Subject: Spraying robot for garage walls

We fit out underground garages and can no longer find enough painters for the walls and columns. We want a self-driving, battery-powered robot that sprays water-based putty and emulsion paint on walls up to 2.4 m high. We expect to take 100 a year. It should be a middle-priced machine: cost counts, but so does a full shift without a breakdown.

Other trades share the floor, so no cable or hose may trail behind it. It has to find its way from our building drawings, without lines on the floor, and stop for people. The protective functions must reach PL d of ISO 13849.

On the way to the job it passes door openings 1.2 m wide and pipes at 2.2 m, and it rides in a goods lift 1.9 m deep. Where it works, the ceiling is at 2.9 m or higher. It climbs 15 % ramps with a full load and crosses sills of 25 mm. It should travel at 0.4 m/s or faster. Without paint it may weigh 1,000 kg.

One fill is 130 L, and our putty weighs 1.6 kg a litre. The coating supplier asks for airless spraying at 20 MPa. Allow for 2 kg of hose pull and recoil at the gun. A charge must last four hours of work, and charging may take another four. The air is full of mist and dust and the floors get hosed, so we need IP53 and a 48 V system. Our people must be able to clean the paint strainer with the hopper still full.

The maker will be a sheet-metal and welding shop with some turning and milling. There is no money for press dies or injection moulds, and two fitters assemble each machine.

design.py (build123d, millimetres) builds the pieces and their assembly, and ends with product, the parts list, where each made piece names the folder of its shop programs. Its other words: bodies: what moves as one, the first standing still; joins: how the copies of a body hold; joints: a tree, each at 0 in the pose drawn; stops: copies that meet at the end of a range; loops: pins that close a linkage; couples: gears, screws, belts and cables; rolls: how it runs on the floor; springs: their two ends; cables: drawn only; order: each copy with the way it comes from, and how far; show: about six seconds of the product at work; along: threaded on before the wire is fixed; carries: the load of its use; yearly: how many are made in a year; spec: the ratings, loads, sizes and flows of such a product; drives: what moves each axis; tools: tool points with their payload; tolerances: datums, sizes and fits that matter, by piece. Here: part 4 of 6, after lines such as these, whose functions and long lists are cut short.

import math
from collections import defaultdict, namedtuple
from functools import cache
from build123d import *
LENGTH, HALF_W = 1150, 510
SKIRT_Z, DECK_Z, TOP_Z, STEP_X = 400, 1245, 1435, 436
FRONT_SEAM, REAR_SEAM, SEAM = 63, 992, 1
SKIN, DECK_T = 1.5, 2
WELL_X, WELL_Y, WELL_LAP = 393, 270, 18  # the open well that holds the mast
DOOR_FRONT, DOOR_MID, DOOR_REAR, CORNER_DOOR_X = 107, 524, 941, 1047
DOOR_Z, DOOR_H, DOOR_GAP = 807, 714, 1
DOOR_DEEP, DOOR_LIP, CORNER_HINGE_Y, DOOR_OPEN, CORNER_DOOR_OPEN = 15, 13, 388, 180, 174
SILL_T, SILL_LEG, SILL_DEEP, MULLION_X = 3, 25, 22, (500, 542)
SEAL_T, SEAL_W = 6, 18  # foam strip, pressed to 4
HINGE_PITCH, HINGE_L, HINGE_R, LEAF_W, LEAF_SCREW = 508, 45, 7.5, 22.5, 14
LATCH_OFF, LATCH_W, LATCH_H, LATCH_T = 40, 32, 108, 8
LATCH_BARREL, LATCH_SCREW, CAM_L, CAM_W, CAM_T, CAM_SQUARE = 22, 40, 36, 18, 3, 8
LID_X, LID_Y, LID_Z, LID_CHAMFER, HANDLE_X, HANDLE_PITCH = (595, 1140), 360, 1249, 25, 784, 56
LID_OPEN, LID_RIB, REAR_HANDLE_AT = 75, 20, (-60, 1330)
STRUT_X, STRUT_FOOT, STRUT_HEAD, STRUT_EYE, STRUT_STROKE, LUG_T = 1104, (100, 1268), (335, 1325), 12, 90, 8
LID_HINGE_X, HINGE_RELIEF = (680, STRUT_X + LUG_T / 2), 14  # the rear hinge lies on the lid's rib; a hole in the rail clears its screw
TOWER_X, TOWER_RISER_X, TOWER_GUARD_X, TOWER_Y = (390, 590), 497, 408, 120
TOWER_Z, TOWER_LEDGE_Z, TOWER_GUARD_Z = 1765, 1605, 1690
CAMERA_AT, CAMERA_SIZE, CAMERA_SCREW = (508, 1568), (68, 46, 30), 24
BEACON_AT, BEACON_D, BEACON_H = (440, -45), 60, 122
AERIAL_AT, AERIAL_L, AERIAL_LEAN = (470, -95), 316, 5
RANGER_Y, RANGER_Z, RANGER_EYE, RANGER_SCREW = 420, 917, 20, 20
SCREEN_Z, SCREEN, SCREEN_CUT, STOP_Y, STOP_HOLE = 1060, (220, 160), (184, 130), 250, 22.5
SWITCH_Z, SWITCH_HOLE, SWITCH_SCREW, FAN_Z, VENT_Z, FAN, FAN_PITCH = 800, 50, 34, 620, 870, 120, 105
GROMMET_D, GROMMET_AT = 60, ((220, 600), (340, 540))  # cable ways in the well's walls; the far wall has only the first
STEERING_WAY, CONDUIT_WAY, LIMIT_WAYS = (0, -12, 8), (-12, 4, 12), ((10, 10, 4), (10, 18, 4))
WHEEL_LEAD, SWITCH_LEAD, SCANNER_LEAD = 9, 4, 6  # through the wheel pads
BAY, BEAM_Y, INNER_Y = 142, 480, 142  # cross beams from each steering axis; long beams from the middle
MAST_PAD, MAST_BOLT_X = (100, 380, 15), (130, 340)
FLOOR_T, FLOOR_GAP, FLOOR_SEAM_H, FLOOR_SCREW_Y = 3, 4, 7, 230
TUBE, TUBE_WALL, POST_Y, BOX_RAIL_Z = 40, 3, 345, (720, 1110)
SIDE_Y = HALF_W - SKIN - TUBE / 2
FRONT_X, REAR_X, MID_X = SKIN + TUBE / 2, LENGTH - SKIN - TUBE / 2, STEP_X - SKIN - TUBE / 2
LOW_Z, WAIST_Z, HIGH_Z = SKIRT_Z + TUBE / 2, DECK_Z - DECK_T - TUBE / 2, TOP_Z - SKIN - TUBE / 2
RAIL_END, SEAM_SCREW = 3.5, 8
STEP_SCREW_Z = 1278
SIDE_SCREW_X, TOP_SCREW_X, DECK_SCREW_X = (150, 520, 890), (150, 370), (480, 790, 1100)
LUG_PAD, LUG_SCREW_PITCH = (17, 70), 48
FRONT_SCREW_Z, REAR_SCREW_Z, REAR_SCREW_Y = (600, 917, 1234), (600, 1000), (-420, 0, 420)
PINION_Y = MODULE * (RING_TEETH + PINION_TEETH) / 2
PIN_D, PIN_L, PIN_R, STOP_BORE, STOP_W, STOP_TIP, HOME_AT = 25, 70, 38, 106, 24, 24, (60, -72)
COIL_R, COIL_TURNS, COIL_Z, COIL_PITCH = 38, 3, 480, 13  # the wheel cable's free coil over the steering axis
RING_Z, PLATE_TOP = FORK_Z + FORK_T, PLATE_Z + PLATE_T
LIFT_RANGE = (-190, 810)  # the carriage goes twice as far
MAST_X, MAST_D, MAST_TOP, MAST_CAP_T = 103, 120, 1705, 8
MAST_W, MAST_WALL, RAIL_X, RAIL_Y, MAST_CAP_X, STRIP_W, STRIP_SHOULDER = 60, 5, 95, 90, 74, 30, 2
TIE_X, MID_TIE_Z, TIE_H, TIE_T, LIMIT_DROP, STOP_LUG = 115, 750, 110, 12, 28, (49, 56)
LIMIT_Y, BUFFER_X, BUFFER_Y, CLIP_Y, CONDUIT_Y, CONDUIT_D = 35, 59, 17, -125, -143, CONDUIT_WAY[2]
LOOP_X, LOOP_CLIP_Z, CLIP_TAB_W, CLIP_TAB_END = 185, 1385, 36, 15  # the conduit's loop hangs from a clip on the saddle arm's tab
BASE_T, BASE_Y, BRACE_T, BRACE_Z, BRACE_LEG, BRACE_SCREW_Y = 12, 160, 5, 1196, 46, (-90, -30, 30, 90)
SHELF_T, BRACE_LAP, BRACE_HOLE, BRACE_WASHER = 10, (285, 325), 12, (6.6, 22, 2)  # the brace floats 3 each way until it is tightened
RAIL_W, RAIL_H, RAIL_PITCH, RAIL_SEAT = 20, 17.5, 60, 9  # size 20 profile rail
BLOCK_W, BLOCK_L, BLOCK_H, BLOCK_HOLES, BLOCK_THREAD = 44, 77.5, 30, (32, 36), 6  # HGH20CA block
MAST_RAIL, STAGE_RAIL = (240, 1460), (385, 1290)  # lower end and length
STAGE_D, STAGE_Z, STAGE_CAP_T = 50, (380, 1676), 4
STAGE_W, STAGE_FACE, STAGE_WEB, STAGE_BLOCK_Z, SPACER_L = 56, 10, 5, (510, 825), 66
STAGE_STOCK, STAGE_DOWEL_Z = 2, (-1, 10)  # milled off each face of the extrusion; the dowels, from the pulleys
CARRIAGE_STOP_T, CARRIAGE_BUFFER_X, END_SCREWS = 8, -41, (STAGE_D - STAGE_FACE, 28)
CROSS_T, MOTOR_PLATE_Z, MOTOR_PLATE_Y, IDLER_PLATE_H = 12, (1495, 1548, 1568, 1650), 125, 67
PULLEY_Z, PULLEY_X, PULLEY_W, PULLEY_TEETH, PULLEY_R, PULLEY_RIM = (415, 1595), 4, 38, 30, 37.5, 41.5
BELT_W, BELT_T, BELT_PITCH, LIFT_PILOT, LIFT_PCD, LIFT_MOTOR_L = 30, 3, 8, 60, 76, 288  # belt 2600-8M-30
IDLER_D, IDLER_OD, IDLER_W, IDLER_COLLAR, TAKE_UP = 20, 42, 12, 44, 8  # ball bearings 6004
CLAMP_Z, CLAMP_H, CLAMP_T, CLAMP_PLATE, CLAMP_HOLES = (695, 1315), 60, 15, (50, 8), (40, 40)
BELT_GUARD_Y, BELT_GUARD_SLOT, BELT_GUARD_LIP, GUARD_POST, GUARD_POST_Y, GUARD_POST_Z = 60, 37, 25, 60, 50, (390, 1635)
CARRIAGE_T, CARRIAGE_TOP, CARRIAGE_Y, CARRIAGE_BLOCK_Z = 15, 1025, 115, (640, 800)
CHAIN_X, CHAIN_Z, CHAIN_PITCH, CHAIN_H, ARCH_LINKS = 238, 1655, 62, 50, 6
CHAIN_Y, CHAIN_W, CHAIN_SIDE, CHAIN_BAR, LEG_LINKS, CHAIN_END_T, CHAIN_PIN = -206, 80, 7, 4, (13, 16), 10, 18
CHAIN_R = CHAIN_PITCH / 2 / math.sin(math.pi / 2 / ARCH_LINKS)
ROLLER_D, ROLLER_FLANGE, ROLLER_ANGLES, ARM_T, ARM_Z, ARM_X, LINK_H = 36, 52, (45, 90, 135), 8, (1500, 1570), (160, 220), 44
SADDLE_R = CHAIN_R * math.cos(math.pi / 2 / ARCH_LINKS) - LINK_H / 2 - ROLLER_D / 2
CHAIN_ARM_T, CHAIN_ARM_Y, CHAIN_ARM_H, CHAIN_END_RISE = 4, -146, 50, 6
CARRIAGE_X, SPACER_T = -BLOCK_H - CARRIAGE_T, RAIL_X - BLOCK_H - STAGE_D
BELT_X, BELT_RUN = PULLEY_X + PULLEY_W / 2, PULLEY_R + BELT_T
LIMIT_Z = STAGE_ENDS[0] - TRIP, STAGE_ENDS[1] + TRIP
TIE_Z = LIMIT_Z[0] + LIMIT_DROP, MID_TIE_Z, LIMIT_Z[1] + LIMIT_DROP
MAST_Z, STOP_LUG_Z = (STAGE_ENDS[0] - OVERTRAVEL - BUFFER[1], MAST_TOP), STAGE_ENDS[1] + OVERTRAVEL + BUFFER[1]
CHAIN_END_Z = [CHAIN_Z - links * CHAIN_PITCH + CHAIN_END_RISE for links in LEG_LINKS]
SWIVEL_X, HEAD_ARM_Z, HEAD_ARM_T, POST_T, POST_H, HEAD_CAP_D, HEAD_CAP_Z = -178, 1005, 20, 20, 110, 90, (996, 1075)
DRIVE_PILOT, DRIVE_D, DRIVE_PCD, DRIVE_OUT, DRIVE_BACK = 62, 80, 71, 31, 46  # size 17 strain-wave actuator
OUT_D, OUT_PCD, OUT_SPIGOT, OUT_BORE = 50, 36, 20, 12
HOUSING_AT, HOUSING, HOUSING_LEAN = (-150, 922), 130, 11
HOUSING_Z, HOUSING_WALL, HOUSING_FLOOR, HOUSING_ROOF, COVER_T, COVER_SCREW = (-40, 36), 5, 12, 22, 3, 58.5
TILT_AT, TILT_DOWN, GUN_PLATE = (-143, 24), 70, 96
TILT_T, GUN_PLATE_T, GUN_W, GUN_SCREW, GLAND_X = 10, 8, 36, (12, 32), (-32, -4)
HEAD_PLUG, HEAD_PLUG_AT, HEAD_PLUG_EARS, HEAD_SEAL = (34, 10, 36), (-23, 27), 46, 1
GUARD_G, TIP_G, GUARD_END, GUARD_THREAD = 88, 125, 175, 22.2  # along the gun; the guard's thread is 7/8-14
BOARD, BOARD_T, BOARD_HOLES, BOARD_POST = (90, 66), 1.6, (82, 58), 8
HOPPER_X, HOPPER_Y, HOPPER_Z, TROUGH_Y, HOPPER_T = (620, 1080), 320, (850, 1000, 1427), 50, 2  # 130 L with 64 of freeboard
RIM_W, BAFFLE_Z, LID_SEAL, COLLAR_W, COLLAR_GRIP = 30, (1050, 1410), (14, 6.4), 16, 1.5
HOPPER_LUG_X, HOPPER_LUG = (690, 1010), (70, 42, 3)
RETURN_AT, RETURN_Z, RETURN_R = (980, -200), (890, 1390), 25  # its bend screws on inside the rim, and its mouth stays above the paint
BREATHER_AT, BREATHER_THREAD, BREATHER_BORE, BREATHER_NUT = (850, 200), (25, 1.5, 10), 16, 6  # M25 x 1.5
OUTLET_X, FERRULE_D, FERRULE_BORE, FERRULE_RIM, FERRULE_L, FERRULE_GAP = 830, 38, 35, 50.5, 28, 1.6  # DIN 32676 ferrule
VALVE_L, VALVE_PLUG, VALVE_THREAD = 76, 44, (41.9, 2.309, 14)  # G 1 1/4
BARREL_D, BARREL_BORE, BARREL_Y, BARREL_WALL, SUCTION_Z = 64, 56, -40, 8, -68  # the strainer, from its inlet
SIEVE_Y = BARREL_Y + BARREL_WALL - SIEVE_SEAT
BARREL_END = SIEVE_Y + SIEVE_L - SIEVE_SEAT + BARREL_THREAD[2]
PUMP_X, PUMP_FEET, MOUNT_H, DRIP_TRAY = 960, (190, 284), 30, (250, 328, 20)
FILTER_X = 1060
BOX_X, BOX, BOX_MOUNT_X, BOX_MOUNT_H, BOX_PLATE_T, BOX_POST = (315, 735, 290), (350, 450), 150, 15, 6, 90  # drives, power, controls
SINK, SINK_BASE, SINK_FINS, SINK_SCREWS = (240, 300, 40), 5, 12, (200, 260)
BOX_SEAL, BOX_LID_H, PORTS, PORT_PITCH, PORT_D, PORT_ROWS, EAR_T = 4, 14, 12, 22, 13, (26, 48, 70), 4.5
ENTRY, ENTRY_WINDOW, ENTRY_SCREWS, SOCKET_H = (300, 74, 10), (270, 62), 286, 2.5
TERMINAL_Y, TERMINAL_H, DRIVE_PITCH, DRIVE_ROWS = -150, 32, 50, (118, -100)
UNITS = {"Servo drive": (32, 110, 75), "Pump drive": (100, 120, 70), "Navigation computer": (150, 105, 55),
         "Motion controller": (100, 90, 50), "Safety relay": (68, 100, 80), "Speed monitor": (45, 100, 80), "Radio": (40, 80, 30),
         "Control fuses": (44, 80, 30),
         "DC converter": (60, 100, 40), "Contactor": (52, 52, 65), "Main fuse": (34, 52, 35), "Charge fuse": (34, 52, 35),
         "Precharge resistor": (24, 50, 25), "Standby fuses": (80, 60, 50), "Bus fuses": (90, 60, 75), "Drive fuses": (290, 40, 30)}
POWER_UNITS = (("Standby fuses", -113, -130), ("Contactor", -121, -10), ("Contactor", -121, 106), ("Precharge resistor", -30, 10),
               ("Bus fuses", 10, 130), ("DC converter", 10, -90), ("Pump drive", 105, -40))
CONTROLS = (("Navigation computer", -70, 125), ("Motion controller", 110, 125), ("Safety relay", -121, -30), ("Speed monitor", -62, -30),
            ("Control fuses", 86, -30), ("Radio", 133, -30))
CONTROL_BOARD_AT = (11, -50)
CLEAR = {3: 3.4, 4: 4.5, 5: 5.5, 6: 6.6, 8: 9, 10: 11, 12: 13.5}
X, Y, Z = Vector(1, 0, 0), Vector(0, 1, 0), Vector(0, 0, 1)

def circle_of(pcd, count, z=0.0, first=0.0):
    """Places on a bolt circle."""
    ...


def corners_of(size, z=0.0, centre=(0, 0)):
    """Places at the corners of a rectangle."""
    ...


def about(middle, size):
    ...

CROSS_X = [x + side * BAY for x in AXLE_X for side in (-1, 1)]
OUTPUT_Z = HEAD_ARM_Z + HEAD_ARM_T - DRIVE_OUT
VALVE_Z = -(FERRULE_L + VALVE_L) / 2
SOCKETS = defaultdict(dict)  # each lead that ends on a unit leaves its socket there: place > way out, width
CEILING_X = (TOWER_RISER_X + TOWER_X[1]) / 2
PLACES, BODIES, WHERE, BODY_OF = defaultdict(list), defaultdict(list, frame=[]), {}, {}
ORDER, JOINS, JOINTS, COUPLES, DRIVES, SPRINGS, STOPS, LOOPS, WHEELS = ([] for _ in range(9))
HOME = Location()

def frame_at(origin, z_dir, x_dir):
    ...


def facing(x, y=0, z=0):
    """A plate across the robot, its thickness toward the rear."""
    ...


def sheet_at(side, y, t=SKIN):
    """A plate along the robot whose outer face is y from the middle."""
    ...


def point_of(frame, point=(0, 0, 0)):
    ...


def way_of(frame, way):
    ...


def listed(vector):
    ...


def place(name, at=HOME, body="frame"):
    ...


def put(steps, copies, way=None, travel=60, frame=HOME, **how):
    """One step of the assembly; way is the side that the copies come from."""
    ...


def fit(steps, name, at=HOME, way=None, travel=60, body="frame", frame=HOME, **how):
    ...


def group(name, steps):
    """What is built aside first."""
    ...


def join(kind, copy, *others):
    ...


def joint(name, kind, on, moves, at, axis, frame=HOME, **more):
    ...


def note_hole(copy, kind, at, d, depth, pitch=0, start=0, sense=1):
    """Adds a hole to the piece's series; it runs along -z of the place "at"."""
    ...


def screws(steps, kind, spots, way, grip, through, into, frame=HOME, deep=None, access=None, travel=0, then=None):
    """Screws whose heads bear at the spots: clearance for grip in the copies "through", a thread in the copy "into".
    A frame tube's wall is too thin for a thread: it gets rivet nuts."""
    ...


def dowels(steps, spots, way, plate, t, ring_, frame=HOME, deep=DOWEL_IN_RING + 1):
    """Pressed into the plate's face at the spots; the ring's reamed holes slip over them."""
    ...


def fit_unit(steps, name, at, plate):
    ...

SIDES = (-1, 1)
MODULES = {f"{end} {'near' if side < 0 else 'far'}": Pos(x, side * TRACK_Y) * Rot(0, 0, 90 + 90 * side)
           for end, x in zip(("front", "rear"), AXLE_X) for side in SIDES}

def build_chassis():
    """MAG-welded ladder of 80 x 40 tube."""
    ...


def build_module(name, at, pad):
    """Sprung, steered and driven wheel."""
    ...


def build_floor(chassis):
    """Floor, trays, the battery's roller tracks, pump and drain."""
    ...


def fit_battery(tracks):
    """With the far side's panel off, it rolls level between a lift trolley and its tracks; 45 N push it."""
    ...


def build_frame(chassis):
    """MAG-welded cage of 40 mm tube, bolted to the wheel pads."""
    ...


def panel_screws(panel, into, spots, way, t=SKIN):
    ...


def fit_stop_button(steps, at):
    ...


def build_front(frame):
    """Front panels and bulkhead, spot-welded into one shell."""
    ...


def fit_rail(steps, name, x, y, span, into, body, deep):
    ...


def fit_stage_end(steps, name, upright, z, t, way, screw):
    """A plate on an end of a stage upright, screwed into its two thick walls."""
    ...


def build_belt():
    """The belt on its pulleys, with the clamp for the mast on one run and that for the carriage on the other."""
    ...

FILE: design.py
def build_stage():
    """The moving stage with the lift's motor, pulleys and belt. Its uprights are clocked parallel at their shoulders, and then
    reamed and dowelled with the two plates."""
    steps, back, (low, high) = [], STAGE_D + CROSS_T, PULLEY_Z
    uprights = [place("Stage upright", Pos(STAGE_D / 2, side * RAIL_Y, STAGE_Z[0]), "stage") for side in SIDES]
    top, foot = place("Motor plate", facing(STAGE_D, 0, high), "stage"), place("Idler plate", facing(STAGE_D, 0, low), "stage")
    pinned = []
    for side, upright in zip(SIDES, uprights):
        bench = []
        put(bench, upright)
        for plate, z, off in zip((foot, top), PULLEY_Z, STAGE_DOWEL_Z):
            dowels(bench, [(STAGE_D, side * RAIL_Y, z + off)], -X, upright, STAGE_FACE + 2, plate, deep=CROSS_T)
        pinned.append(group(f"{'near' if side < 0 else 'far'} upright", bench))
    put(steps, pinned[0])
    put(steps, [top, foot], X, 30)
    put(steps, pinned[1], -X, 30)
    for side, upright in zip(SIDES, uprights):
        for plate, heights in ((top, (high - 80, high - 20, high + 40)), (foot, (low - 20, low + 18))):
            screws(steps, "Cap screw M6x20", [(back, side * RAIL_Y, z) for z in heights], -X, CROSS_T, [plate], upright, deep=STAGE_FACE + 2)
        fit_rail(steps, "Stage rail", 0, side * RAIL_Y, STAGE_RAIL, upright, "stage", STAGE_FACE + 2)
        stop = fit_stage_end(steps, "Carriage stop", upright, STAGE_Z[0], CARRIAGE_STOP_T, -Z, "Cap screw M5x20")
        screws(steps, "Buffer", [(CARRIAGE_BUFFER_X, side * RAIL_Y, STAGE_Z[0])], -Z, 0, [], stop)
    motor = put(steps, [place("Lift gearmotor", facing(back, 0, high), "stage"), place("Lift shaft", facing(back, 0, high), "pulley")], X, 65)
    screws(steps, "Cap screw M6x25", circle_of(LIFT_PCD, 4, 0, 45), Z, CROSS_T, [top], motor[0], WHERE[top])
    axle = fit(steps, "Idler axle", facing(PULLEY_X, 0, low), -X, 20, "stage")
    washer = fit(steps, "Stop washer", facing(back, 0, low), X, 10, "stage")
    screws(steps, "Cap screw M10x20", [(back + 4, 0, low)], -X, 5, [washer], axle)
    # This screw pushes the axle down in its slot, and so tensions the belt
    head = low + IDLER_D / 2 + 30
    screws(steps, "Cap screw M6x30", [(back - CROSS_T / 2, 0, head)], -Z, head - STAGE_Z[0] - IDLER_PLATE_H, [], foot, deep=22)
    belt, clamps = build_belt()
    put(steps, belt, -X, 130)
    for z, end, grip in ((high, motor[1], 4), (low, axle, 3.5)):
        washer = fit(steps, "Shaft washer", facing(PULLEY_X - 3, 0, z), -X, 10, BODY_OF[end])
        screws(steps, "Cap screw M6x16", [(PULLEY_X - 3, 0, z)], X, grip, [washer], end)

    posts = [post for plate, z in zip((foot, top), GUARD_POST_Z)
             for post in screws(steps, "Guard post", [(STAGE_D, side * GUARD_POST_Y, z) for side in SIDES], X, 0, [], plate)]
    guard = fit(steps, "Belt guard", facing(STAGE_D - GUARD_POST - SKIN), -X, 40, "stage")
    for post in posts:
        screws(steps, "Button screw M6x10", [(0, 0, GUARD_POST + SKIN)], -Z, SKIN, [guard], post, WHERE[post])
    arch = Pos(CHAIN_X, -MOTOR_PLATE_Y, CHAIN_Z) * Rot(90, 0, 0)
    arm = fit(steps, "Saddle arm", arch, -Y, 20, "stage")
    spots = [(back - CROSS_T / 2, -MOTOR_PLATE_Y - ARM_T, z) for z in (ARM_Z[0] + 15, ARM_Z[1] - 15)]
    screws(steps, "Cap screw M6x20", spots, Y, ARM_T, [arm], top)
    for angle in ROLLER_ANGLES:
        axle = screws([], "Roller axle", circle_of(2 * SADDLE_R, 1, ARM_T, angle), -Z, 0, [], arm, arch)[0]
        put(steps, [axle, place("Chain roller", WHERE[axle], "stage")], -Y, 20)
    clip = fit(steps, "Conduit clip", frame_at((LOOP_X + CONDUIT_Y - CLIP_Y, -MOTOR_PLATE_Y - ARM_T, LOOP_CLIP_Z), -Y, -X), -Y, 20, "stage")
    screws(steps, "Button screw M6x10", [(0, 0, 2)], -Z, 2, [clip], arm, WHERE[clip])

    joint("pulley", "hinge", "stage", "pulley", (BELT_X, 0, high), X)
    joint("idler", "hinge", "stage", "idler", (BELT_X, 0, low), X)
    # 2.39 N m x 20 x 0.94 on a pitch radius of 38.2 mm; the drive holds the peak to what the belt bears
    DRIVES.append({"joint": "lift", "by": motor, "rated": 1170, "peak": 2600, "speed": 250, "brake": True})
    return group("stage", steps), uprights, clamps


def fit_brace_screw(steps, at, screw, sheets, into):
    fit(steps, "Brace washer", HOME, Z, 10, frame=at)
    screws(steps, screw, [(0, 0, BRACE_WASHER[2])], -Z, BRACE_WASHER[2] + BRACE_T + SKIN * len(sheets), sheets, into, at)

def build_lift(chassis, frame, bulkhead):
    steps, bench, middle = [], [], MAST_X + MAST_D / 2
    foot = fit(bench, "Mast foot", Pos(0, 0, MAST_Z[0] - MAST_CAP_T))
    posts = put(bench, [place("Mast upright", Pos(middle, side * RAIL_Y, sum(MAST_Z) / 2) * Rot(0, -90, 0)) for side in SIDES], Z)
    ties = put(bench, [place("Mast tie", facing(TIE_X, 0, z)) for z in TIE_Z], -X)
    base, shelf = fit(bench, "Mast base", Pos(0, 0, SKIRT_Z + MAST_PAD[2]), X, 130), fit(bench, "Mast shelf", Pos(0, 0, BRACE_Z - SHELF_T), X)
    caps = put(bench, [place("Mast cap", Pos(0, side * RAIL_Y, MAST_Z[1])) for side in SIDES], Z)
    strips = put(bench, [place("Rail strip", Pos(RAIL_X, side * RAIL_Y, MAST_RAIL[0]) * Rot(0, 0, 180)) for side in SIDES], -X)
    lug = fit(bench, "Stop lug", Pos(0, 0, STOP_LUG_Z), -X)
    join("weld", lug, ties[2])
    put(steps, group("mast", bench))
    for side, post, cap, strip_ in zip(SIDES, posts, caps, strips):
        join("weld", post, foot, base, shelf, cap, strip_, *ties)
        screws(steps, "Buffer", [(BUFFER_X, side * BUFFER_Y, STOP_LUG_Z)], Z, 0, [], lug)
        screws(steps, "Buffer", [(BUFFER_X, side * BUFFER_Y, MAST_Z[0])], -Z, 0, [], foot)
        for screw in fit_rail(steps, "Mast rail", RAIL_X, side * RAIL_Y, MAST_RAIL, strip_, "frame", MAST_X - RAIL_X):
            note_hole(post, "clearance", WHERE[screw], CLEAR[8], MAST_WALL, start=RAIL_SEAT + MAST_X - RAIL_X)  # the tap runs out in it
    fit(steps, "Mast brace", HOME, Z)
    for y in BRACE_SCREW_Y:
        fit_brace_screw(steps, Pos(sum(BRACE_LAP) / 2, y, BRACE_Z + BRACE_T), "Cap screw M6x16", [], shelf)
    for tie, z in zip(ties[::2], LIMIT_Z):  # set by their threads to 2 from the idler plate
        screws(steps, "Limit switch", [(TIE_X + TIE_T, LIMIT_Y, z)], -X, 0, [], tie)
    seats = []
    for z in STAGE_BLOCK_Z[::-1]:
        for side in SIDES:
            off = [[0, 0, MAST_RAIL[0] - BLOCK_L / 2 - 2 - z], [-BLOCK_H, 0, 0]]
            block_ = fit(steps, "Stage block", Pos(RAIL_X, side * RAIL_Y, z) * Rot(0, 0, 180), body="stage", path=off)
            seats.append((side, block_, fit(steps, "Block spacer", facing(STAGE_D, side * RAIL_Y, z), -X, 20, "stage")))
    stage, uprights, (anchor, clamp) = build_stage()
    put(steps, stage, -X, 330)
    for side, block_, spacer in seats:
        upright = uprights[side > 0]
        screws(steps, "Cap screw M5x30", corners_of(BLOCK_HOLES, -STAGE_FACE), Z, STAGE_FACE + SPACER_T, [upright, spacer], block_,
               WHERE[spacer], deep=BLOCK_THREAD, access=(9.5, STAGE_D - STAGE_FACE + STAGE_STOCK))
    screws(steps, "Cap screw M6x25", [(TIE_X + TIE_T, -BELT_RUN - CLAMP_T / 2, z) for z in about(CLAMP_Z[1] - 8, 28)], -X, TIE_T, [ties[2]], anchor)
    blocks = [fit(steps, "Carriage block", Pos(0, side * RAIL_Y, z) * Rot(0, 0, 180), Z, sum(STAGE_RAIL) + BLOCK_L - z, "carriage")
              for z in CARRIAGE_BLOCK_Z for side in SIDES]
    for upright in uprights:
        fit_stage_end(steps, "Stage cap", upright, STAGE_Z[1], STAGE_CAP_T, Z, "Cap screw M5x16")

    bench, face = [], CARRIAGE_X - POST_T
    plate = fit(bench, "Carriage plate", facing(CARRIAGE_X, 0, CARRIAGE_BLOCK_Z[1]), None, 0, "carriage")
    post = fit(bench, "Head post", facing(face, 0, HEAD_ARM_Z), -X, 20, "carriage")
    spots = [(-BLOCK_H, y, z) for y in about(0, 64) for z in (HEAD_ARM_Z - 30, HEAD_ARM_Z - 90)]
    screws(bench, "Cap screw M6x25", spots, -X, CARRIAGE_T, [plate], post)
    put(steps, group("carriage", bench), -X, 30)
    for block_ in blocks:
        screws(steps, "Cap screw M5x20", corners_of(BLOCK_HOLES, 0, tuple(WHERE[block_].position)[1:]), Z, CARRIAGE_T, [plate], block_,
               facing(CARRIAGE_X), deep=BLOCK_THREAD)
    screws(steps, "Cap screw M6x25", [(CARRIAGE_X, BELT_RUN + CLAMP_T / 2, z) for z in about(CLAMP_Z[0], 36)], X, CARRIAGE_T, [plate], clamp)

    put(ORDER, group("lift", steps), Z, 1300)
    for side in SIDES:
        spots = [(x, side * INNER_Y, SKIRT_Z + MAST_PAD[2] + BASE_T) for x in MAST_BOLT_X]
        screws(ORDER, "Cap screw M12x25", spots, -Z, BASE_T, [base], chassis["mast pad", side])
    for y in BRACE_SCREW_Y:
        fit_brace_screw(ORDER, frame_at((WELL_X - BRACE_T, y, WAIST_Z), -X, Y), "Cap screw M6x20", [bulkhead], frame["brace"])
    clip = fit(ORDER, "Conduit clip", frame_at((WELL_X, CLIP_Y, WAIST_Z), -X, Y), -X, 20)
    screws(ORDER, "Button screw M6x16", [(0, 0, 2)], -Z, 2 + SKIN, [clip, bulkhead], frame["brace"], WHERE[clip])
    bench, z = [], CHAIN_END_Z[0]
    arm = fit(bench, "Chain arm", Pos(0, 0, z), None, 0, "carriage")
    end = fit(bench, "Chain end", Pos(CHAIN_X - CHAIN_R, CHAIN_Y, z), X, 20, "carriage")
    spots = [(-CHAIN_H / 2 - CHAIN_END_T - CHAIN_ARM_T, y, 0) for y in about(0, 44)]
    screws(bench, "Cap screw M6x12", spots, X, CHAIN_ARM_T, [arm], end, WHERE[end])
    put(ORDER, group("chain arm", bench), -X, 230)
    screws(ORDER, "Cap screw M6x16", [(CARRIAGE_X - CHAIN_ARM_T, y, z) for y in (-70, -100)], X, CHAIN_ARM_T, [arm], plate)
    chain = fit(ORDER, "Cable chain", Pos(CHAIN_X, CHAIN_Y, CHAIN_Z) * Rot(90, 0, 0), Z, 1030, "stage")
    join("rests", chain, "Chain roller-1", "Chain roller-3")  # it runs over the rollers, pinned to both end brackets
    joint("lift", "slide", "frame", "stage", (RAIL_X - RAIL_H / 2, RAIL_Y, STAGE_BLOCK_Z[0]), Z, range=list(LIFT_RANGE))
    joint("carriage", "slide", "stage", "carriage", (-RAIL_H / 2, RAIL_Y, CARRIAGE_BLOCK_Z[0]), Z, range=list(LIFT_RANGE))
    return post


def fit_board(steps, at, into, body):
    posts = screws(steps, "Board post", corners_of(BOARD_HOLES), -Z, 0, [], into, at)
    board = fit(steps, "IO board", Pos(0, 0, BOARD_POST), Z, 70, body, at)
    for post in posts:
        screws(steps, "Cap screw M3x6", [(0, 0, BOARD_POST + BOARD_T)], -Z, BOARD_T, [], post, WHERE[post])
    return board


PUMP_AT = Pos(PUMP_X, 0, SKIRT_Z + FLOOR_T + SKIN + MOUNT_H)
HOUSING_FRAME = Pos(HOUSING_AT[0], 0, HOUSING_AT[1]) * Rot(0, -HOUSING_LEAN, 0) * Rot(90, 0, 0)
TILT_FRAME = HOUSING_FRAME * Pos(*TILT_AT, HOUSING_Z[0] - TILT_T)
GUN_FRAME = frame_at(point_of(TILT_FRAME, (0, 0, DRIVE_OUT + GUN_PLATE_T + GUN_W / 2)), (-X).rotate(Axis.Y, -TILT_DOWN), -Y)


def fit_actuator(steps, at, output_at, seat, on, moves):
    parts = put(steps, [place("Head actuator", at, on), place("Actuator output", output_at, moves)], -Z, 40, at)
    screws(steps, "Cap screw M4x50", circle_of(DRIVE_PCD, 4, 5 - DRIVE_BACK, 45), Z, DRIVE_BACK - 5, [parts[0]], seat, at, access=(7.5, 5))
    return parts


def build_head(post):
    steps, top = ORDER, HEAD_ARM_Z + HEAD_ARM_T
    arm = fit(steps, "Head arm", Pos(SWIVEL_X, 0, HEAD_ARM_Z), Z, 30, "carriage")
    screws(steps, "Cap screw M8x35", [(CARRIAGE_X - POST_T / 2, y, top) for y in (-20, 0, 20)], -Z, HEAD_ARM_T, [arm], post)
    at = Pos(SWIVEL_X, 0, top) * Rot(180, 0, 0)
    swivel = fit_actuator(steps, at, at, arm, "carriage", "head")
    cap = fit(steps, "Swivel cap", Pos(SWIVEL_X, 0, top), Z, 70, "carriage")
    screws(steps, "Button screw M4x10", [(SWIVEL_X, y, HEAD_CAP_Z[1]) for y in about(0, 40)], -Z, HEAD_CAP_Z[1] - top - DRIVE_BACK, [cap], swivel[0])
    join("press", fit(steps, "Cap grommet", Pos(SWIVEL_X, 0, HEAD_CAP_Z[1]), Z, 10, "carriage"), cap)
    housing = fit(steps, "Head housing", HOUSING_FRAME, -Z, 20, "head")
    screws(steps, "Cap screw M5x30", circle_of(OUT_PCD, 4, OUTPUT_Z - HOUSING_ROOF, 45), Z, HOUSING_ROOF, [housing], swivel[1], Pos(SWIVEL_X, 0))
    # The driver reaches them through four holes in the bottom, which sealed set screws then close
    lean = math.radians(HOUSING_LEAN)
    bottom = lambda x: HOUSING_AT[1] - HOUSING / 2 / math.cos(lean) + (SWIVEL_X + x - HOUSING_AT[0]) * math.tan(lean)
    screws(steps, "Set screw M6x6", [(x, y, bottom(x)) for x, y, _ in circle_of(OUT_PCD, 4, 0, 45)], Z, 0, [], housing, Pos(SWIVEL_X, 0), deep=14)
    screws(steps, "Cable gland", [(x, -HOUSING / 2, 0) for x in GLAND_X], Y, 0, [], housing, HOUSING_FRAME)
    fit_board(steps, HOUSING_FRAME * Pos(0, -14, HOUSING_Z[0] + HOUSING_FLOOR), housing, "head")
    terminal = fit(steps, "Head terminal", Pos(*HEAD_PLUG_AT, HOUSING_Z[0] + HOUSING_FLOOR), Z, 70, "head", HOUSING_FRAME)
    screws(steps, "Button screw M4x10", [(u, 0, EAR_T) for u in about(0, HEAD_PLUG_EARS)], -Z, EAR_T, [terminal], housing, WHERE[terminal])
    seal = fit(steps, "Head seal", Pos(0, 0, HOUSING_Z[1]), Z, 20, "head", HOUSING_FRAME)
    join("glue", seal, housing)
    cover = fit(steps, "Head cover", Pos(0, 0, HOUSING_Z[1] + HEAD_SEAL), Z, 20, "head", HOUSING_FRAME)
    spots = [(u, min(v, COVER_SCREW - 8 * (u > 0)), z) for u, v, z in corners_of((2 * COVER_SCREW,) * 2, HOUSING_Z[1] + HEAD_SEAL + COVER_T)]
    screws(steps, "Button screw M4x10", spots, -Z, HEAD_SEAL + COVER_T, [cover, seal], housing, HOUSING_FRAME, deep=8.5)
    bracket = fit(steps, "Tilt bracket", Pos(0, 0, HOUSING_Z[0] - TILT_T), -Z, 20, "head", HOUSING_FRAME)
    screws(steps, "Cap screw M5x16", corners_of((34, 44), 0, (-28, 13)), Z, TILT_T, [bracket], housing, WHERE[bracket])
    plate_at = GUN_FRAME * frame_at((-GUN_W / 2 - GUN_PLATE_T, 0, 0), X, Z)
    tilt = fit_actuator(steps, TILT_FRAME, plate_at * Pos(0, 0, -DRIVE_OUT), bracket, "head", "gun")
    plate = fit(steps, "Gun plate", plate_at, -Y, 20, "gun")
    screws(steps, "Countersunk screw M5x16", circle_of(OUT_PCD, 4, GUN_PLATE_T, 45), -Z, GUN_PLATE_T, [plate], tilt[1], plate_at)
    gun = fit(steps, "Spray gun", GUN_FRAME, -Y, 20, "gun")
    screws(steps, "Cap screw M6x45", [(GUN_W / 2, k * GUN_SCREW[0], k * GUN_SCREW[1]) for k in SIDES], -X, GUN_W, [gun], plate, GUN_FRAME)
    guard = fit(steps, "Tip guard", HOME, Z, 20, "gun", GUN_FRAME)
    # The tip slides in, and the guard's nut then presses it onto its saddle seal
    join("press", fit(steps, "Spray tip", Pos(0, 0, TIP_G), Y, 40, "gun", GUN_FRAME), guard)
    joint("swivel", "hinge", "carriage", "head", (SWIVEL_X, 0, OUTPUT_Z + 8), Z, range=[-90, 90])
    joint("tilt", "hinge", "head", "gun", point_of(TILT_FRAME, (0, 0, DRIVE_OUT - 8)), Y, range=[TILT_DOWN - 90, TILT_DOWN + 90])
    # 0.32 N m (0.95 at peak) x 80 x 0.8; the size 17 gear bears 43 N m
    DRIVES.extend({"joint": name, "by": parts, "rated": 20, "peak": 43, "speed": 90, "brake": True} for name, parts in (("swivel", swivel), ("tilt", tilt)))


def build_hopper(frame):
    """TIG-welded; with its outlet valve, strainer and the main filter."""
    steps, seat = [], BOX_RAIL_Z[1] + TUBE / 2
    trough = fit(steps, "Hopper trough")
    back = fit(steps, "Hopper back", facing(HOPPER_X[1] - HOPPER_T), X)
    outlet = Pos(OUTLET_X, 0, HOPPER_Z[0] - FERRULE_L)
    ferrule = fit(steps, "Outlet ferrule", outlet, -Z)
    lugs = {(side, x): fit(steps, "Hopper lug", Pos(x, side * HOPPER_Y, seat) * Rot(0, 0, 90 + 90 * side), Y * side) for side in SIDES for x in HOPPER_LUG_X}
    baffle, front = fit(steps, "Hopper baffle", sheet_at(1, HOPPER_T / 2), -X), fit(steps, "Hopper front", facing(HOPPER_X[0]), -X)
    join("weld", trough, back, ferrule, front, *lugs.values())
    join("weld", baffle, back, front)
    join("weld", fit(steps, "Hopper rim", Pos(0, 0, HOPPER_Z[2]), Z), trough, back, front)
    join("weld", fit(steps, "Return pipe", Pos(*RETURN_AT, RETURN_Z[0]), Z, 560), trough)
    for name, z, way in zip(("Return coupling", "Return elbow"), RETURN_Z, (-Z, Z)):
        fit(steps, name, Pos(*RETURN_AT, z), way)
    parting, under = outlet * Pos(0, 0, -FERRULE_GAP / 2), outlet * Pos(0, 0, -FERRULE_GAP)
    fit(steps, "Ferrule gasket", parting, -Z)
    valve = put(steps, [place("Outlet valve", under), place("Valve lever", under * Pos(0, 0, VALVE_Z), "outlet valve")], -Z)
    joint("outlet valve", "hinge", "frame", "outlet valve", (0, 0, VALVE_Z), X, under, range=[0, 90], holds_by=valve)
    halves = [fit(steps, "Ferrule clamp", HOME, Y, 30, frame=parting * Rot(0, 0, turn)) for turn in (0, 180)]
    for half, other in (halves, halves[::-1]):
        screws(steps, "Cap screw M6x20", [(38, 10, 0)], -Y, 10.5, [half], other, WHERE[half])
        join("clamp", half, ferrule, valve[0])
    strainer = fit(steps, "Suction strainer", under * Pos(0, 0, -VALVE_L), -Z, 20)
    put(ORDER, group("hopper", steps), Z, 800)
    for (side, x), lug in lugs.items():
        spots = [(u, side * POST_Y, seat + HOPPER_LUG[2]) for u in about(x, 44)]
        screws(ORDER, "Cap screw M6x16", spots, -Z, HOPPER_LUG[2], [lug], frame["hopper", side])
    manifold = fit(ORDER, "Filter manifold", FILTER_AT, -Y, 20)
    screws(ORDER, "Cap screw M6x20", [(x, -5, 0) for x in about(0, 72)], Y, 5, [manifold], frame["box", -1], FILTER_AT)
    return strainer


def fit_screen(strainer):
    """Screen and cap pass under the far box rail, as they do at each cleaning."""
    screen, cap = (WHERE[strainer] * frame_at((0, y, SUCTION_Z), Y, X) for y in (SIEVE_Y, BARREL_END))
    fit(ORDER, "Strainer screen", screen, Y, HALF_W - SIEVE_Y)
    fit(ORDER, "Strainer cap", cap, path=[[0, 30, 0], [0, 0, -20], [0, HALF_W - BARREL_END, 0]])


FILTER_AT = Pos(FILTER_X, -POST_Y - TUBE / 2, BOX_RAIL_Z[0])
BOX_FRAMES = [Pos(x, side * (POST_Y + TUBE / 2 + BOX_MOUNT_H), sum(BOX_RAIL_Z) / 2) * Rot(0, 0, 90 + 90 * side) * Rot(90, 0, 0)
              for x, side in zip(BOX_X, (-1, -1, 1))]
AXES = ("front near wheel", "front near steering", "swivel", "lift", "front far wheel", "front far steering", "rear near wheel",
        "rear near steering", "rear far wheel", "rear far steering", "tilt")  # their drives, from the front, by turns in the upper and the lower row
DRIVE_SPOTS = [((k - len(AXES) // 2) * DRIVE_PITCH / 2, DRIVE_ROWS[k % 2]) for k in range(len(AXES))]


def build_box(frame, at, name, units):
    """A seam-welded, sealed box on four rubber mounts, with its loaded mounting plate, which leads the heat to a sink behind."""
    face, out, steps, bench, mounts = SKIN + BOX_PLATE_T, way_of(at, Z), [], [], []
    for key, z in zip(("box", "hopper"), BOX_RAIL_Z):
        spots = [(x, z - at.position.Z, -BOX_MOUNT_H) for x in about(0, 2 * BOX_MOUNT_X)]
        mounts += screws(ORDER, "Box mount", spots, -Z, 0, [], frame[key, round(out.Y)], at)
    tray = fit(steps, "Box tray", at)
    top, bottom = (fit(steps, end, frame_at((0, y, 0), -Y, X), way, 20, frame=at)
                   for end, y, way in (("Box top", BOX[1] / 2, Y), ("Box bottom", SKIN - BOX[1] / 2, -Y)))
    join("weld", tray, top, bottom)
    seal = fit(steps, "Entry seal", WHERE[bottom] * Pos(0, PORT_ROWS[1], 0), out, 100)
    screws(steps, "Button screw M4x8", [(u, 0, SKIN) for u in about(0, ENTRY_SCREWS)], -Z, SKIN, [bottom], seal, WHERE[seal])
    plate = fit(bench, name, at * Pos(0, 0, SKIN))
    for unit_, x, y in units:
        fit_unit(bench, unit_, at * Pos(x, y, face), plate)
    if name == "Control plate":
        rail_ = fit(bench, "Terminal rail", at * Pos(0, TERMINAL_Y, face), out, 20)
        screws(bench, "Cap screw M4x10", [(u, 0, EAR_T) for u in about(0, PORTS * PORT_PITCH + 14)], -Z, EAR_T, [rail_], plate, WHERE[rail_])
        fit_board(bench, at * Pos(*CONTROL_BOARD_AT, face), plate, "frame")
    put(steps, group(name.lower(), bench), out, 140)
    sink = fit(steps, "Heat sink", at * Rot(0, 180, 0), -out, 20)
    screws(steps, "Cap screw M4x12", corners_of(SINK_SCREWS, SINK_BASE), -Z, SINK_BASE + SKIN, [sink, tray], plate, WHERE[sink], travel=50)
    put(ORDER, group(f"{name.lower()} box", steps), out, 180)
    posts = [screws(ORDER, "Box post", [(0, 0, BOX_MOUNT_H + face)], -Z, face, [plate, tray], mount, WHERE[mount])[0] for mount in mounts]
    bench, outer = [], face + BOX_POST + SKIN
    lid = fit(bench, "Box lid", at * Pos(0, 0, outer) * Rot(180, 0, 0))
    join("glue", fit(bench, "Box seal", WHERE[lid] * Pos(0, 0, SKIN), -out, 20), lid)
    put(ORDER, group(f"{name.lower()} lid", bench), out, 40)
    for post in posts:
        screws(ORDER, "Button screw M6x10", [(0, 0, BOX_POST + SKIN)], -Z, SKIN, [lid], post, WHERE[post])


def fit_hinge(steps, origin, fixed, moving, frame=HOME, later=None):
    """fixed, moving: the sheet, its thickness, the way that the leaf points and the way into the sheet.
    later: the steps in which the fixed leaf is screwed on, if the hinge goes on the moving sheet first."""
    leaves = [place(name, frame * frame_at(origin, along.cross(into), along), BODY_OF[sheet])
              for name, (sheet, _, along, into) in (("Hinge fixed leaf", fixed), ("Hinge moving leaf", moving))]
    put(steps, leaves, -(fixed[3] + moving[3]).normalized(), 20, frame)
    for leaf, (sheet, t, _, _), when in zip(leaves, (fixed, moving), (steps if later is None else later, steps)):
        screws(when, "Button screw M5x8", [(LEAF_SCREW, HINGE_R + t, z) for z in about(0, 2 * LEAF_SCREW)], -Y, t, [sheet], leaf, WHERE[leaf])


def fit_latch(steps, door, x, side, frame):
    body, at = f"{BODY_OF[door]} latch", frame * frame_at((x, -HALF_W, DOOR_Z), -Y, X)
    parts = put(steps, [place("Latch housing", at, BODY_OF[door]), place("Latch handle", at * Rot(0, 0, 90 + 90 * side), body)], Z, 30, at)
    screws(steps, "Button screw M5x8", [(0, v, -SKIN) for v in about(0, 2 * LATCH_SCREW)], Z, SKIN, [door], parts[0], at, travel=35)
    cam = fit(steps, "Latch cam", Pos(0, 0, -SILL_DEEP - CAM_T), -Z, 10, body, at)
    screws(steps, "Button screw M5x10", [(0, 0, 0)], Z, CAM_T - 2.7, [], parts[1], WHERE[cam])
    joint(body, "hinge", BODY_OF[door], body, (0, 0, 0), Z, at, range=[0, 90], holds_by=parts)
    return body


def mirrored(side):
    """The far side's doors are the near side's, turned over."""
    return Pos(0, 0, 2 * DOOR_Z) * Rot(180, 0, 0) if side > 0 else HOME


HINGE_Z = about(DOOR_Z, HINGE_PITCH)


def build_side(frame, side):
    steps, over, word = [], mirrored(side), "near" if side < 0 else "far"
    panel = fit(steps, "Side panel", sheet_at(side, HALF_W))
    edges = [over * Pos(DOOR_MID, -HALF_W, DOOR_Z) * Rot(0, turn, 0) * Pos(0, 0, -DOOR_H / 2 - 2 * SILL_T) for turn in (0, 180)]
    sills = put(steps, [place("Door sill", at) for at in edges], Y * -side, 30)
    join("weld", panel, *sills)
    join("weld", fit(steps, "Mullion", sheet_at(side, HALF_W - SILL_DEEP + SILL_T, SILL_T), Y * -side, 30), *sills)
    for x, along in ((DOOR_FRONT, X), (DOOR_REAR, -X)):
        join("glue", fit(steps, "Hinge seal", frame_at((x, -HALF_W, DOOR_Z), along.cross(Y), along), along, 20, frame=over), panel)
    for at, sill in zip(edges, sills):
        join("glue", fit(steps, "Sill seal", at * frame_at((0, SILL_DEEP - SILL_T, 2 * SILL_T), -Y, X), Z * (1 if at.position.Z < DOOR_Z else -1), 30), sill)
    for name, hinge_x, along in (("Front door", DOOR_FRONT, X), ("Rear door", DOOR_REAR, -X)):
        body = f"{word} {name.lower()}"
        door = fit(steps, name, frame_at(((hinge_x + DOOR_MID) / 2, -HALF_W, DOOR_Z), Y, X), -Y, 30, body, over)
        if name == "Front door":
            join("glue", fit(steps, "Meeting seal", facing(DOOR_MID - DOOR_GAP, -HALF_W, DOOR_Z), X, 20, body, over), door)
        for z in HINGE_Z:
            fit_hinge(steps, (hinge_x, -HALF_W - HINGE_R, z), (panel, SKIN, -along, Y), (door, SKIN, along, Y), over)
        after = {f"{word} rear door latch": 90, **({f"{word} rear door": 90} if name == "Front door" else {})}
        joint(body, "hinge", "frame", body, (hinge_x, -HALF_W - HINGE_R, HINGE_Z[0]), along.cross(-Y), over, range=[0, DOOR_OPEN], after=after)
    fit_latch(steps, door, DOOR_MID + LATCH_OFF, side, over)
    put(ORDER, group(f"{word} side", steps), Y * side, 40)
    y, way = side * HALF_W, Y * -side
    for key, z, places in (("low", LOW_Z, SIDE_SCREW_X), ("waist", WAIST_Z, SIDE_SCREW_X), ("top", HIGH_Z, TOP_SCREW_X)):
        panel_screws(panel, frame[key, side], [(x, y, z) for x in places], way)
    for key, x, heights in (("front", FRONT_SEAM + SEAM_SCREW, FRONT_SCREW_Z), ("door", REAR_SEAM - SEAM_SCREW, REAR_SCREW_Z),
                            ("step", MID_X, [STEP_SCREW_Z])):
        panel_screws(panel, frame[key, side], [(x, y, z) for z in heights], way)


def build_rear(frame):
    steps = []
    panel = fit(steps, "Rear panel")
    for side in SIDES:
        join("glue", fit(ORDER, "Jamb seal", sheet_at(side, HALF_W - SILL_DEEP + SILL_T + SEAL_T, SEAL_T), Y * side, 20), frame["jamb", side])
        over, body, axis = mirrored(side), f"{'near' if side < 0 else 'far'} corner door", (LENGTH + HINGE_R, -CORNER_HINGE_Y)
        join("glue", fit(steps, "Corner seal", Pos(0, 0, DOOR_Z), (Y - X).normalized(), 30, frame=over), panel)
        door = fit(steps, "Corner door", Pos(0, 0, DOOR_Z), X, 120, body, over)
        for z in HINGE_Z:
            fit_hinge(steps, (*axis, z), (panel, SKIN, Y, -X), (door, SKIN, -Y, -X), over)
        latch = fit_latch(steps, door, CORNER_DOOR_X + LATCH_OFF, side, over)
        joint(body, "hinge", "frame", body, (*axis, HINGE_Z[0]), Z, over, range=[0, CORNER_DOOR_OPEN], after={latch: 90})
        fit_stop_button(steps, facing(LENGTH, side * STOP_Y, SCREEN_Z))
        copy = fit(steps, "Isolator" if side < 0 else "Charge socket", facing(LENGTH, side * STOP_Y, SWITCH_Z), X)
        screws(steps, "Button screw M4x8", [(0, v, -SKIN) for v in about(0, 2 * SWITCH_SCREW)], Z, SKIN, [panel], copy, WHERE[copy])
    screen = fit(steps, "Touch screen", facing(LENGTH, 0, SCREEN_Z), X, 40)
    screws(steps, "Button screw M4x8", corners_of((SCREEN[0] - 18, SCREEN[1] - 50), -SKIN), Z, SKIN, [panel], screen, WHERE[screen])
    for name, z in (("Fan", FAN_Z), ("Outlet filter", VENT_Z)):
        copy = fit(steps, name, frame_at((LENGTH - SKIN, 0, z), -X, Y), -X, 20)
        screws(steps, "Button screw M4x10", corners_of((FAN_PITCH, FAN_PITCH), -SKIN), Z, SKIN, [panel], copy, WHERE[copy])
    put(ORDER, group("rear", steps), X, 170)
    for side in SIDES:
        panel_screws(panel, frame["door", side], [(REAR_SEAM + SEAM_SCREW, side * HALF_W, z) for z in REAR_SCREW_Z], Y * -side)
        panel_screws(panel, frame["rear", side], [(LENGTH, side * POST_Y, z) for z in REAR_SCREW_Z], -X)
    for key, z in (("rear low", LOW_Z), ("rear high", WAIST_Z)):
        panel_screws(panel, frame[key], [(LENGTH, y, z) for y in REAR_SCREW_Y], -X)


def build_top(frame):
    """Top cover, and the deck with its sensor tower and the hopper's lid; the sheets are TIG-welded."""
    cover = fit(ORDER, "Top cover", HOME, Z, 570)
    panel_screws(cover, frame["step"], [(MID_X, side * 340, TOP_Z) for side in SIDES], -Z)
    for side in SIDES:
        panel_screws(cover, frame["top", side], [(x, side * SIDE_Y, TOP_Z) for x in TOP_SCREW_X], -Z)
        panel_screws(cover, frame["top stub", side], [(FRONT_X, side * 300, TOP_Z)], -Z)

    steps = []
    deck = fit(steps, "Deck", Pos(0, 0, DECK_Z - DECK_T))
    back = fit(steps, "Tower back", HOME, Z)
    walls = put(steps, [place("Tower side", sheet_at(side, TOWER_Y)) for side in SIDES], Z)
    ledge, front = fit(steps, "Tower ledge", HOME, -X, 120), fit(steps, "Tower front", facing(TOWER_X[0]), -X)
    deck_lug = fit(steps, "Deck lug", frame_at((STRUT_X, *STRUT_FOOT), X, -Y), Z)
    pad = fit(steps, "Lug pad", Pos(STRUT_X + LUG_T + LUG_PAD[0] / 2, STRUT_FOOT[0], DECK_Z), Z)
    join("weld", deck, back, deck_lug)
    join("weld", pad, deck, deck_lug)
    for side, wall in zip(SIDES, walls):
        slope = fit(steps, "Cheek slope", Pos(0, side * (LID_Y - SKIN + TOWER_Y) / 2), Z)
        join("weld", wall, deck, back, ledge, front, slope)
        join("weld", fit(steps, "Cheek side", sheet_at(side, LID_Y), Y * side), slope, deck)
    for side, wall in zip(SIDES, walls):
        camera = fit(steps, "Camera", frame_at((CAMERA_AT[0], side * TOWER_Y, CAMERA_AT[1]), Y * side, X), Y * side, 20)
        screws(steps, "Button screw M4x10", [(u, 0, -SKIN) for u in about(0, 2 * CAMERA_SCREW)], Z, SKIN, [wall], camera, WHERE[camera], then=Z * -350)
    at = Pos(*BEACON_AT, TOWER_LEDGE_Z)
    beacon = put(steps, [place(name, at) for name in ("Beacon", "Beacon lens", "Beacon sounder")], Z, 20)[0]
    for copy, pitch in ((beacon, 36), (fit(steps, "Aerial", Pos(*AERIAL_AT, TOWER_LEDGE_Z), Z, 20), 22)):
        screws(steps, "Button screw M4x8", [(0, v, -SKIN) for v in about(0, pitch)], Z, SKIN, [ledge], copy, WHERE[copy])
    sensor = fit(steps, "Range sensor", Pos(CEILING_X, 0, TOWER_Z - SKIN), -Z, 530)
    screws(steps, "Button screw M4x10", [(0, v, SKIN) for v in about(0, 2 * RANGER_SCREW)], -Z, SKIN, [back], sensor, WHERE[sensor])
    join("glue", fit(steps, "Deck collar", Pos(0, 0, DECK_Z), Z), deck)

    bench = []
    top = fit(bench, "Lid top", body="lid")
    near, far = (fit(bench, name, sheet_at(side, LID_Y), Y * side, 20, "lid") for side, name in zip(SIDES, ("Lid handle side", "Lid hinge side")))
    lid_lug = fit(bench, "Lid lug", facing(STRUT_X, *STRUT_HEAD), -Z, 190, "lid")
    join("weld", top, near, far, lid_lug)
    join("weld", lid_lug, near, far)
    join("glue", fit(bench, "Lid seal", Pos(0, 0, TOP_Z - SKIN - LID_SEAL[1]), -Z, 190, "lid"), top)
    for name, way in (("Breather", Z), ("Breather nut", -Z)):
        fit(bench, name, Pos(*BREATHER_AT, TOP_Z), way, 190, "lid")
    # The handle on the back wall stays under 1700 when the lid is open
    for wall, at in ((near, frame_at((HANDLE_X, -LID_Y, LID_Z + 19), -Y, X)), (top, facing(LID_X[1], *REAR_HANDLE_AT))):
        handle = fit(bench, "Lid handle", HOME, Z, 20, "lid", at)
        screws(bench, "Button screw M5x10", [(u, 0, -SKIN) for u in about(0, HANDLE_PITCH)], Z, SKIN, [wall], handle, at)
    axis, hanging = (LID_Y + HINGE_R, DECK_Z + HINGE_R), []
    for x in LID_HINGE_X:
        fit_hinge(bench, (x, *axis), (deck, DECK_T, Y, -Z), (far, SKIN, Z, -Y), later=hanging)
    under_hinge = Pos(LID_HINGE_X[1] + LEAF_SCREW, axis[0] + LEAF_SCREW, DECK_Z - DECK_T)
    note_hole(frame["rear high"], "clearance", under_hinge, HINGE_RELIEF, TUBE_WALL)
    put(steps, group("lid", bench), Z)
    steps += hanging
    eye = STRUT_X - STRUT_EYE / 2 - 0.2
    at = frame_at((eye, *STRUT_FOOT), X, Vector(0, *STRUT_HEAD) - Vector(0, *STRUT_FOOT))
    strut = put(steps, [place("Strut tube", at, "strut"), place("Strut rod", at, "strut rod")], path=[[-60, 0, 0], [0, -60, 0], [0, 0, -150]])
    for lug, spot in ((deck_lug, STRUT_FOOT), (lid_lug, STRUT_HEAD)):
        screws(steps, "Strut pin", [(STRUT_X, *spot)], X, 0, [], lug, travel=60, then=Vector(0, -60, -150))
    joint("lid", "hinge", "frame", "lid", (LID_HINGE_X[0], *axis), -X, range=[0, LID_OPEN], holds_by=strut)
    joint("strut", "hinge", "frame", "strut", (0, 0, 0), Z, at)
    joint("strut rod", "slide", "strut", "strut rod", (150, 0, 0), X, at, range=[0, STRUT_STROKE])
    LOOPS.append({"between": ["strut rod", "lid"], "at": [eye, *STRUT_HEAD], "axis": [1, 0, 0]})
    put(ORDER, group("deck", steps), Z, 200)
    for side in SIDES:
        panel_screws(deck, frame["waist", side], [(x, side * SIDE_Y, DECK_Z) for x in DECK_SCREW_X], -Z, DECK_T)
    grip = TUBE_WALL + DECK_T
    screws(ORDER, "Cap screw M6x12", [(0, y, -grip) for y in about(0, LUG_SCREW_PITCH)], Z, grip, [frame["rear high"], deck], pad, WHERE[pad],
           access=(10.5, TUBE - TUBE_WALL))


def build():
    chassis = build_chassis()
    for name, at in MODULES.items():
        build_module(name, at, chassis[name])
    tracks = build_floor(chassis)
    frame = build_frame(chassis)
    build_head(build_lift(chassis, frame, build_front(frame)))
    strainer = build_hopper(frame)
    drives = [("Servo drive", *spot) for spot in DRIVE_SPOTS] + [("Drive fuses", 0, sum(DRIVE_ROWS) / 2)]
    for at, name, units in zip(BOX_FRAMES, ("Drive plate", "Power plate", "Control plate"), (drives, POWER_UNITS, CONTROLS)):
        build_box(frame, at, name, units)
    build_top(frame)
    build_rear(frame)
    fit_battery(tracks)
    fit_screen(strainer)
    for side in SIDES:
        build_side(frame, side)


build()


CABLES = []  # the ties that hold them to the frame and to the chain's end brackets are left off
POWER, MOTOR_CABLE, SIGNAL, ORANGE = "#c8321e rubber", "#23252a rubber", "#6f7378 rubber", "#f0a060 rubber"
CREAM, CLEAR_HOSE = "#e9e2cc plastic", "#cfd8d2 plastic"
# Leads cross the cabinet in two lanes, before and behind the battery, which so has a free way out
LANE_X, LANE_Y, REAR_LANE_X = WELL_X + 14, POST_Y + 30, CROSS_X[2] - 20
LANE_TOP = [492]  # the front lane fills from the bottom
DRIVES_BOX, POWER_BOX, CONTROL_BOX = BOX_FRAMES
FREE_TERMINALS = [(column, row) for column in range(PORTS) for row in (1, 0)]  # of the control box; the last lie farthest from the lane


def cable(d, finish, *way):
    """way: corners, each rounded to four diameters; a body's name says what carries the corners that follow it."""
    body, corners = "frame", []
    for item in way:
        if isinstance(item, str):
            body = item
        else:
            corners.append((body, Vector(item)))
    runs = [b - a for (_, a), (_, b) in zip(corners, corners[1:])]
    reach = [0, *(4 * d * math.tan(math.radians(a.get_angle(b)) / 2) for a, b in zip(runs, runs[1:])), 0]
    through = []
    for k, run in enumerate(runs):
        share, along = min(1, run.length / (reach[k] + reach[k + 1] + 1e-6)), run.normalized()
        for (body, corner), step in zip(corners[k:k + 2], (reach[k], -reach[k + 1])):
            point = corner + along * step * share
            if not through or (point - Vector(through[-1][1])).length > 1:
                through.append([body, listed(point), listed(along)])
    CABLES.append({"d": d, "finish": finish, "through": through})


def on(frame, *points):
    return [point_of(frame, point) for point in points]

def plug(copy, side, along, height, d):
    """A socket in that side of a unit, so far along it and so high over the unit's base."""
    name = copy.rpartition("-")[0]
    reach = abs(side.dot(Vector(UNITS[name][:2]))) / 2 + SOCKET_H
    spot = side * reach + (X if side.Y else Y) * along + Z * height
    SOCKETS[name][tuple(spot)] = side, d + 2
    return point_of(WHERE[copy], spot)


def boxed(box, copy, side, along, height, d):
    """The same, with along and height taken in the unit's box."""
    base = (box.inverse() * WHERE[copy]).position
    return plug(copy, side, along - (base.X if side.Y else base.Y), height - base.Z, d)


def link(box, d, finish, first, second, side, along, height):
    """A straight lead from that side of one unit to the facing side of another."""
    cable(d, finish, boxed(box, first, side, along, height, d), boxed(box, second, -side, along, height, d))


def elbow(box, d, finish, first, x, second, y, height):
    """A lead up from one unit at x, and round a corner into the side of another at y."""
    side = X if x > (box.inverse() * WHERE[second]).position.X else -X
    cable(d, finish, boxed(box, first, Y, x, height, d), point_of(box, (x, y, height)), boxed(box, second, side, y, height, d))


def from_front(box, copy, x, y, height, d):
    """Out of a socket in a low unit's front, and up to that height in its box."""
    name, base = copy.rpartition("-")[0], (box.inverse() * WHERE[copy]).position
    spot = Vector(x - base.X, y - base.Y, UNITS[name][2] + SOCKET_H)
    SOCKETS[name][tuple(spot)] = Z, d + 2
    return [point_of(WHERE[copy], spot), point_of(box, (x, y, height))]


def port_x(column):
    return (column - (PORTS - 1) / 2) * PORT_PITCH


def entry(box, column, row, z):
    """Up from the level z and through one way of a box's entry."""
    inside = point_of(box, (port_x(column), SKIN + ENTRY[2] - BOX[1] / 2, PORT_ROWS[row]))
    return [(inside.X, inside.Y, z), inside]


def to_unit(box, copy, column, row, d, z, x=None):
    """On to the unit that lies straight above the entry, or with a jog to x."""
    low, height = SKIN + ENTRY[2] - BOX[1] / 2, PORT_ROWS[row]
    jog = [] if x is None else on(box, (port_x(column), low + 12, height), (x, low + 46, height))
    return [entry(box, column, row, z)[0], *jog, boxed(box, copy, -Y, port_x(column) if x is None else x, height, d)]


def drive_of(axis):
    return f"Servo drive-{AXES.index(axis) + 1}"


def to_drive(axis, row, d, z):
    """On to an axis' drive; the upper row's leads pass between the lower row's drives."""
    k = AXES.index(axis)
    return to_unit(DRIVES_BOX, drive_of(axis), k + (k >= len(AXES) // 2), row, d, z, DRIVE_SPOTS[k][0])


def level(d):
    """The next free level of the front lane."""
    LANE_TOP[0] += d + 1
    return LANE_TOP[0] - d / 2


def to_terminal(z):
    column, row = FREE_TERMINALS.pop()
    return [entry(CONTROL_BOX, column, row, z)[0], point_of(CONTROL_BOX, (port_x(column), TERMINAL_Y - TERMINAL_H / 2, PORT_ROWS[row]))]


def to_controls(z, y=-LANE_Y):
    """From y along the front lane, and up to the control box's next terminal."""
    return [(LANE_X, y, z), (LANE_X, LANE_Y, z), *to_terminal(z)]


def lay_wheels():
    for k, (name, at) in enumerate(MODULES.items()):
        sprung, far, front = f"{name} suspension", "far" in name, "front" in name

        def onward(d, z, y):
            """From the level z over the module to the near side; the far front module's leads drop to their lane at y."""
            if far and front:
                low = level(d)
                return [(LANE_X - 24, y, z), (LANE_X - 24, y, low), (LANE_X, WELL_Y + 10, low), (LANE_X, -LANE_Y, low)], low
            return [*[(REAR_LANE_X, WELL_Y, z)] * far, *[(REAR_LANE_X, -LANE_Y, z)] * (not front)], z

        # Three free turns over the steering axis take up its 135 degrees, which change their radius by 5
        turns = [Rot(0, 0, 90 * q) * Pos(COIL_R * math.sqrt(2), 0, COIL_Z + q * COIL_PITCH / 4) for q in range(1, 4 * COIL_TURNS + 2)]
        coil = on(at, (0, 0, SKIRT_Z + 24), (22, 0, COIL_Z - 16), *(turn.position for turn in turns))
        way, z = onward(WHEEL_LEAD, top := 600 + 8 * k, 350)
        cable(WHEEL_LEAD, MOTOR_CABLE, f"{name} fork", *on(at, (94, -112, 163), (94, -112, 212), (0, -112, 212), (0, 0, 305)),
              "frame", *coil, point_of(at, (-COIL_R, 0, top)), *way, *to_drive(f"{name} wheel", 1, WHEEL_LEAD, z))
        _, drop, d = STEERING_WAY
        way, z = onward(d, top := GROMMET_AT[0][1] + drop if front else 570 + 8 * far, 335)
        cable(d, MOTOR_CABLE, sprung, point_of(at, (0, PINION_Y, PLATE_TOP + 198)), "frame", point_of(at, (0, PINION_Y, top)),
              *on(at, *[(0, 30, top)] * front), *way, *to_drive(f"{name} steering", 1, d, z))
        way, z = onward(SWITCH_LEAD, top := 548 + 5 * k, 320)
        switch = point_of(at, (*HOME_AT, PLATE_TOP + 18))
        cable(SWITCH_LEAD, SIGNAL, sprung, switch, "frame", (switch.X, switch.Y, top), *way, *to_drive(f"{name} steering", 2, SWITCH_LEAD, z))
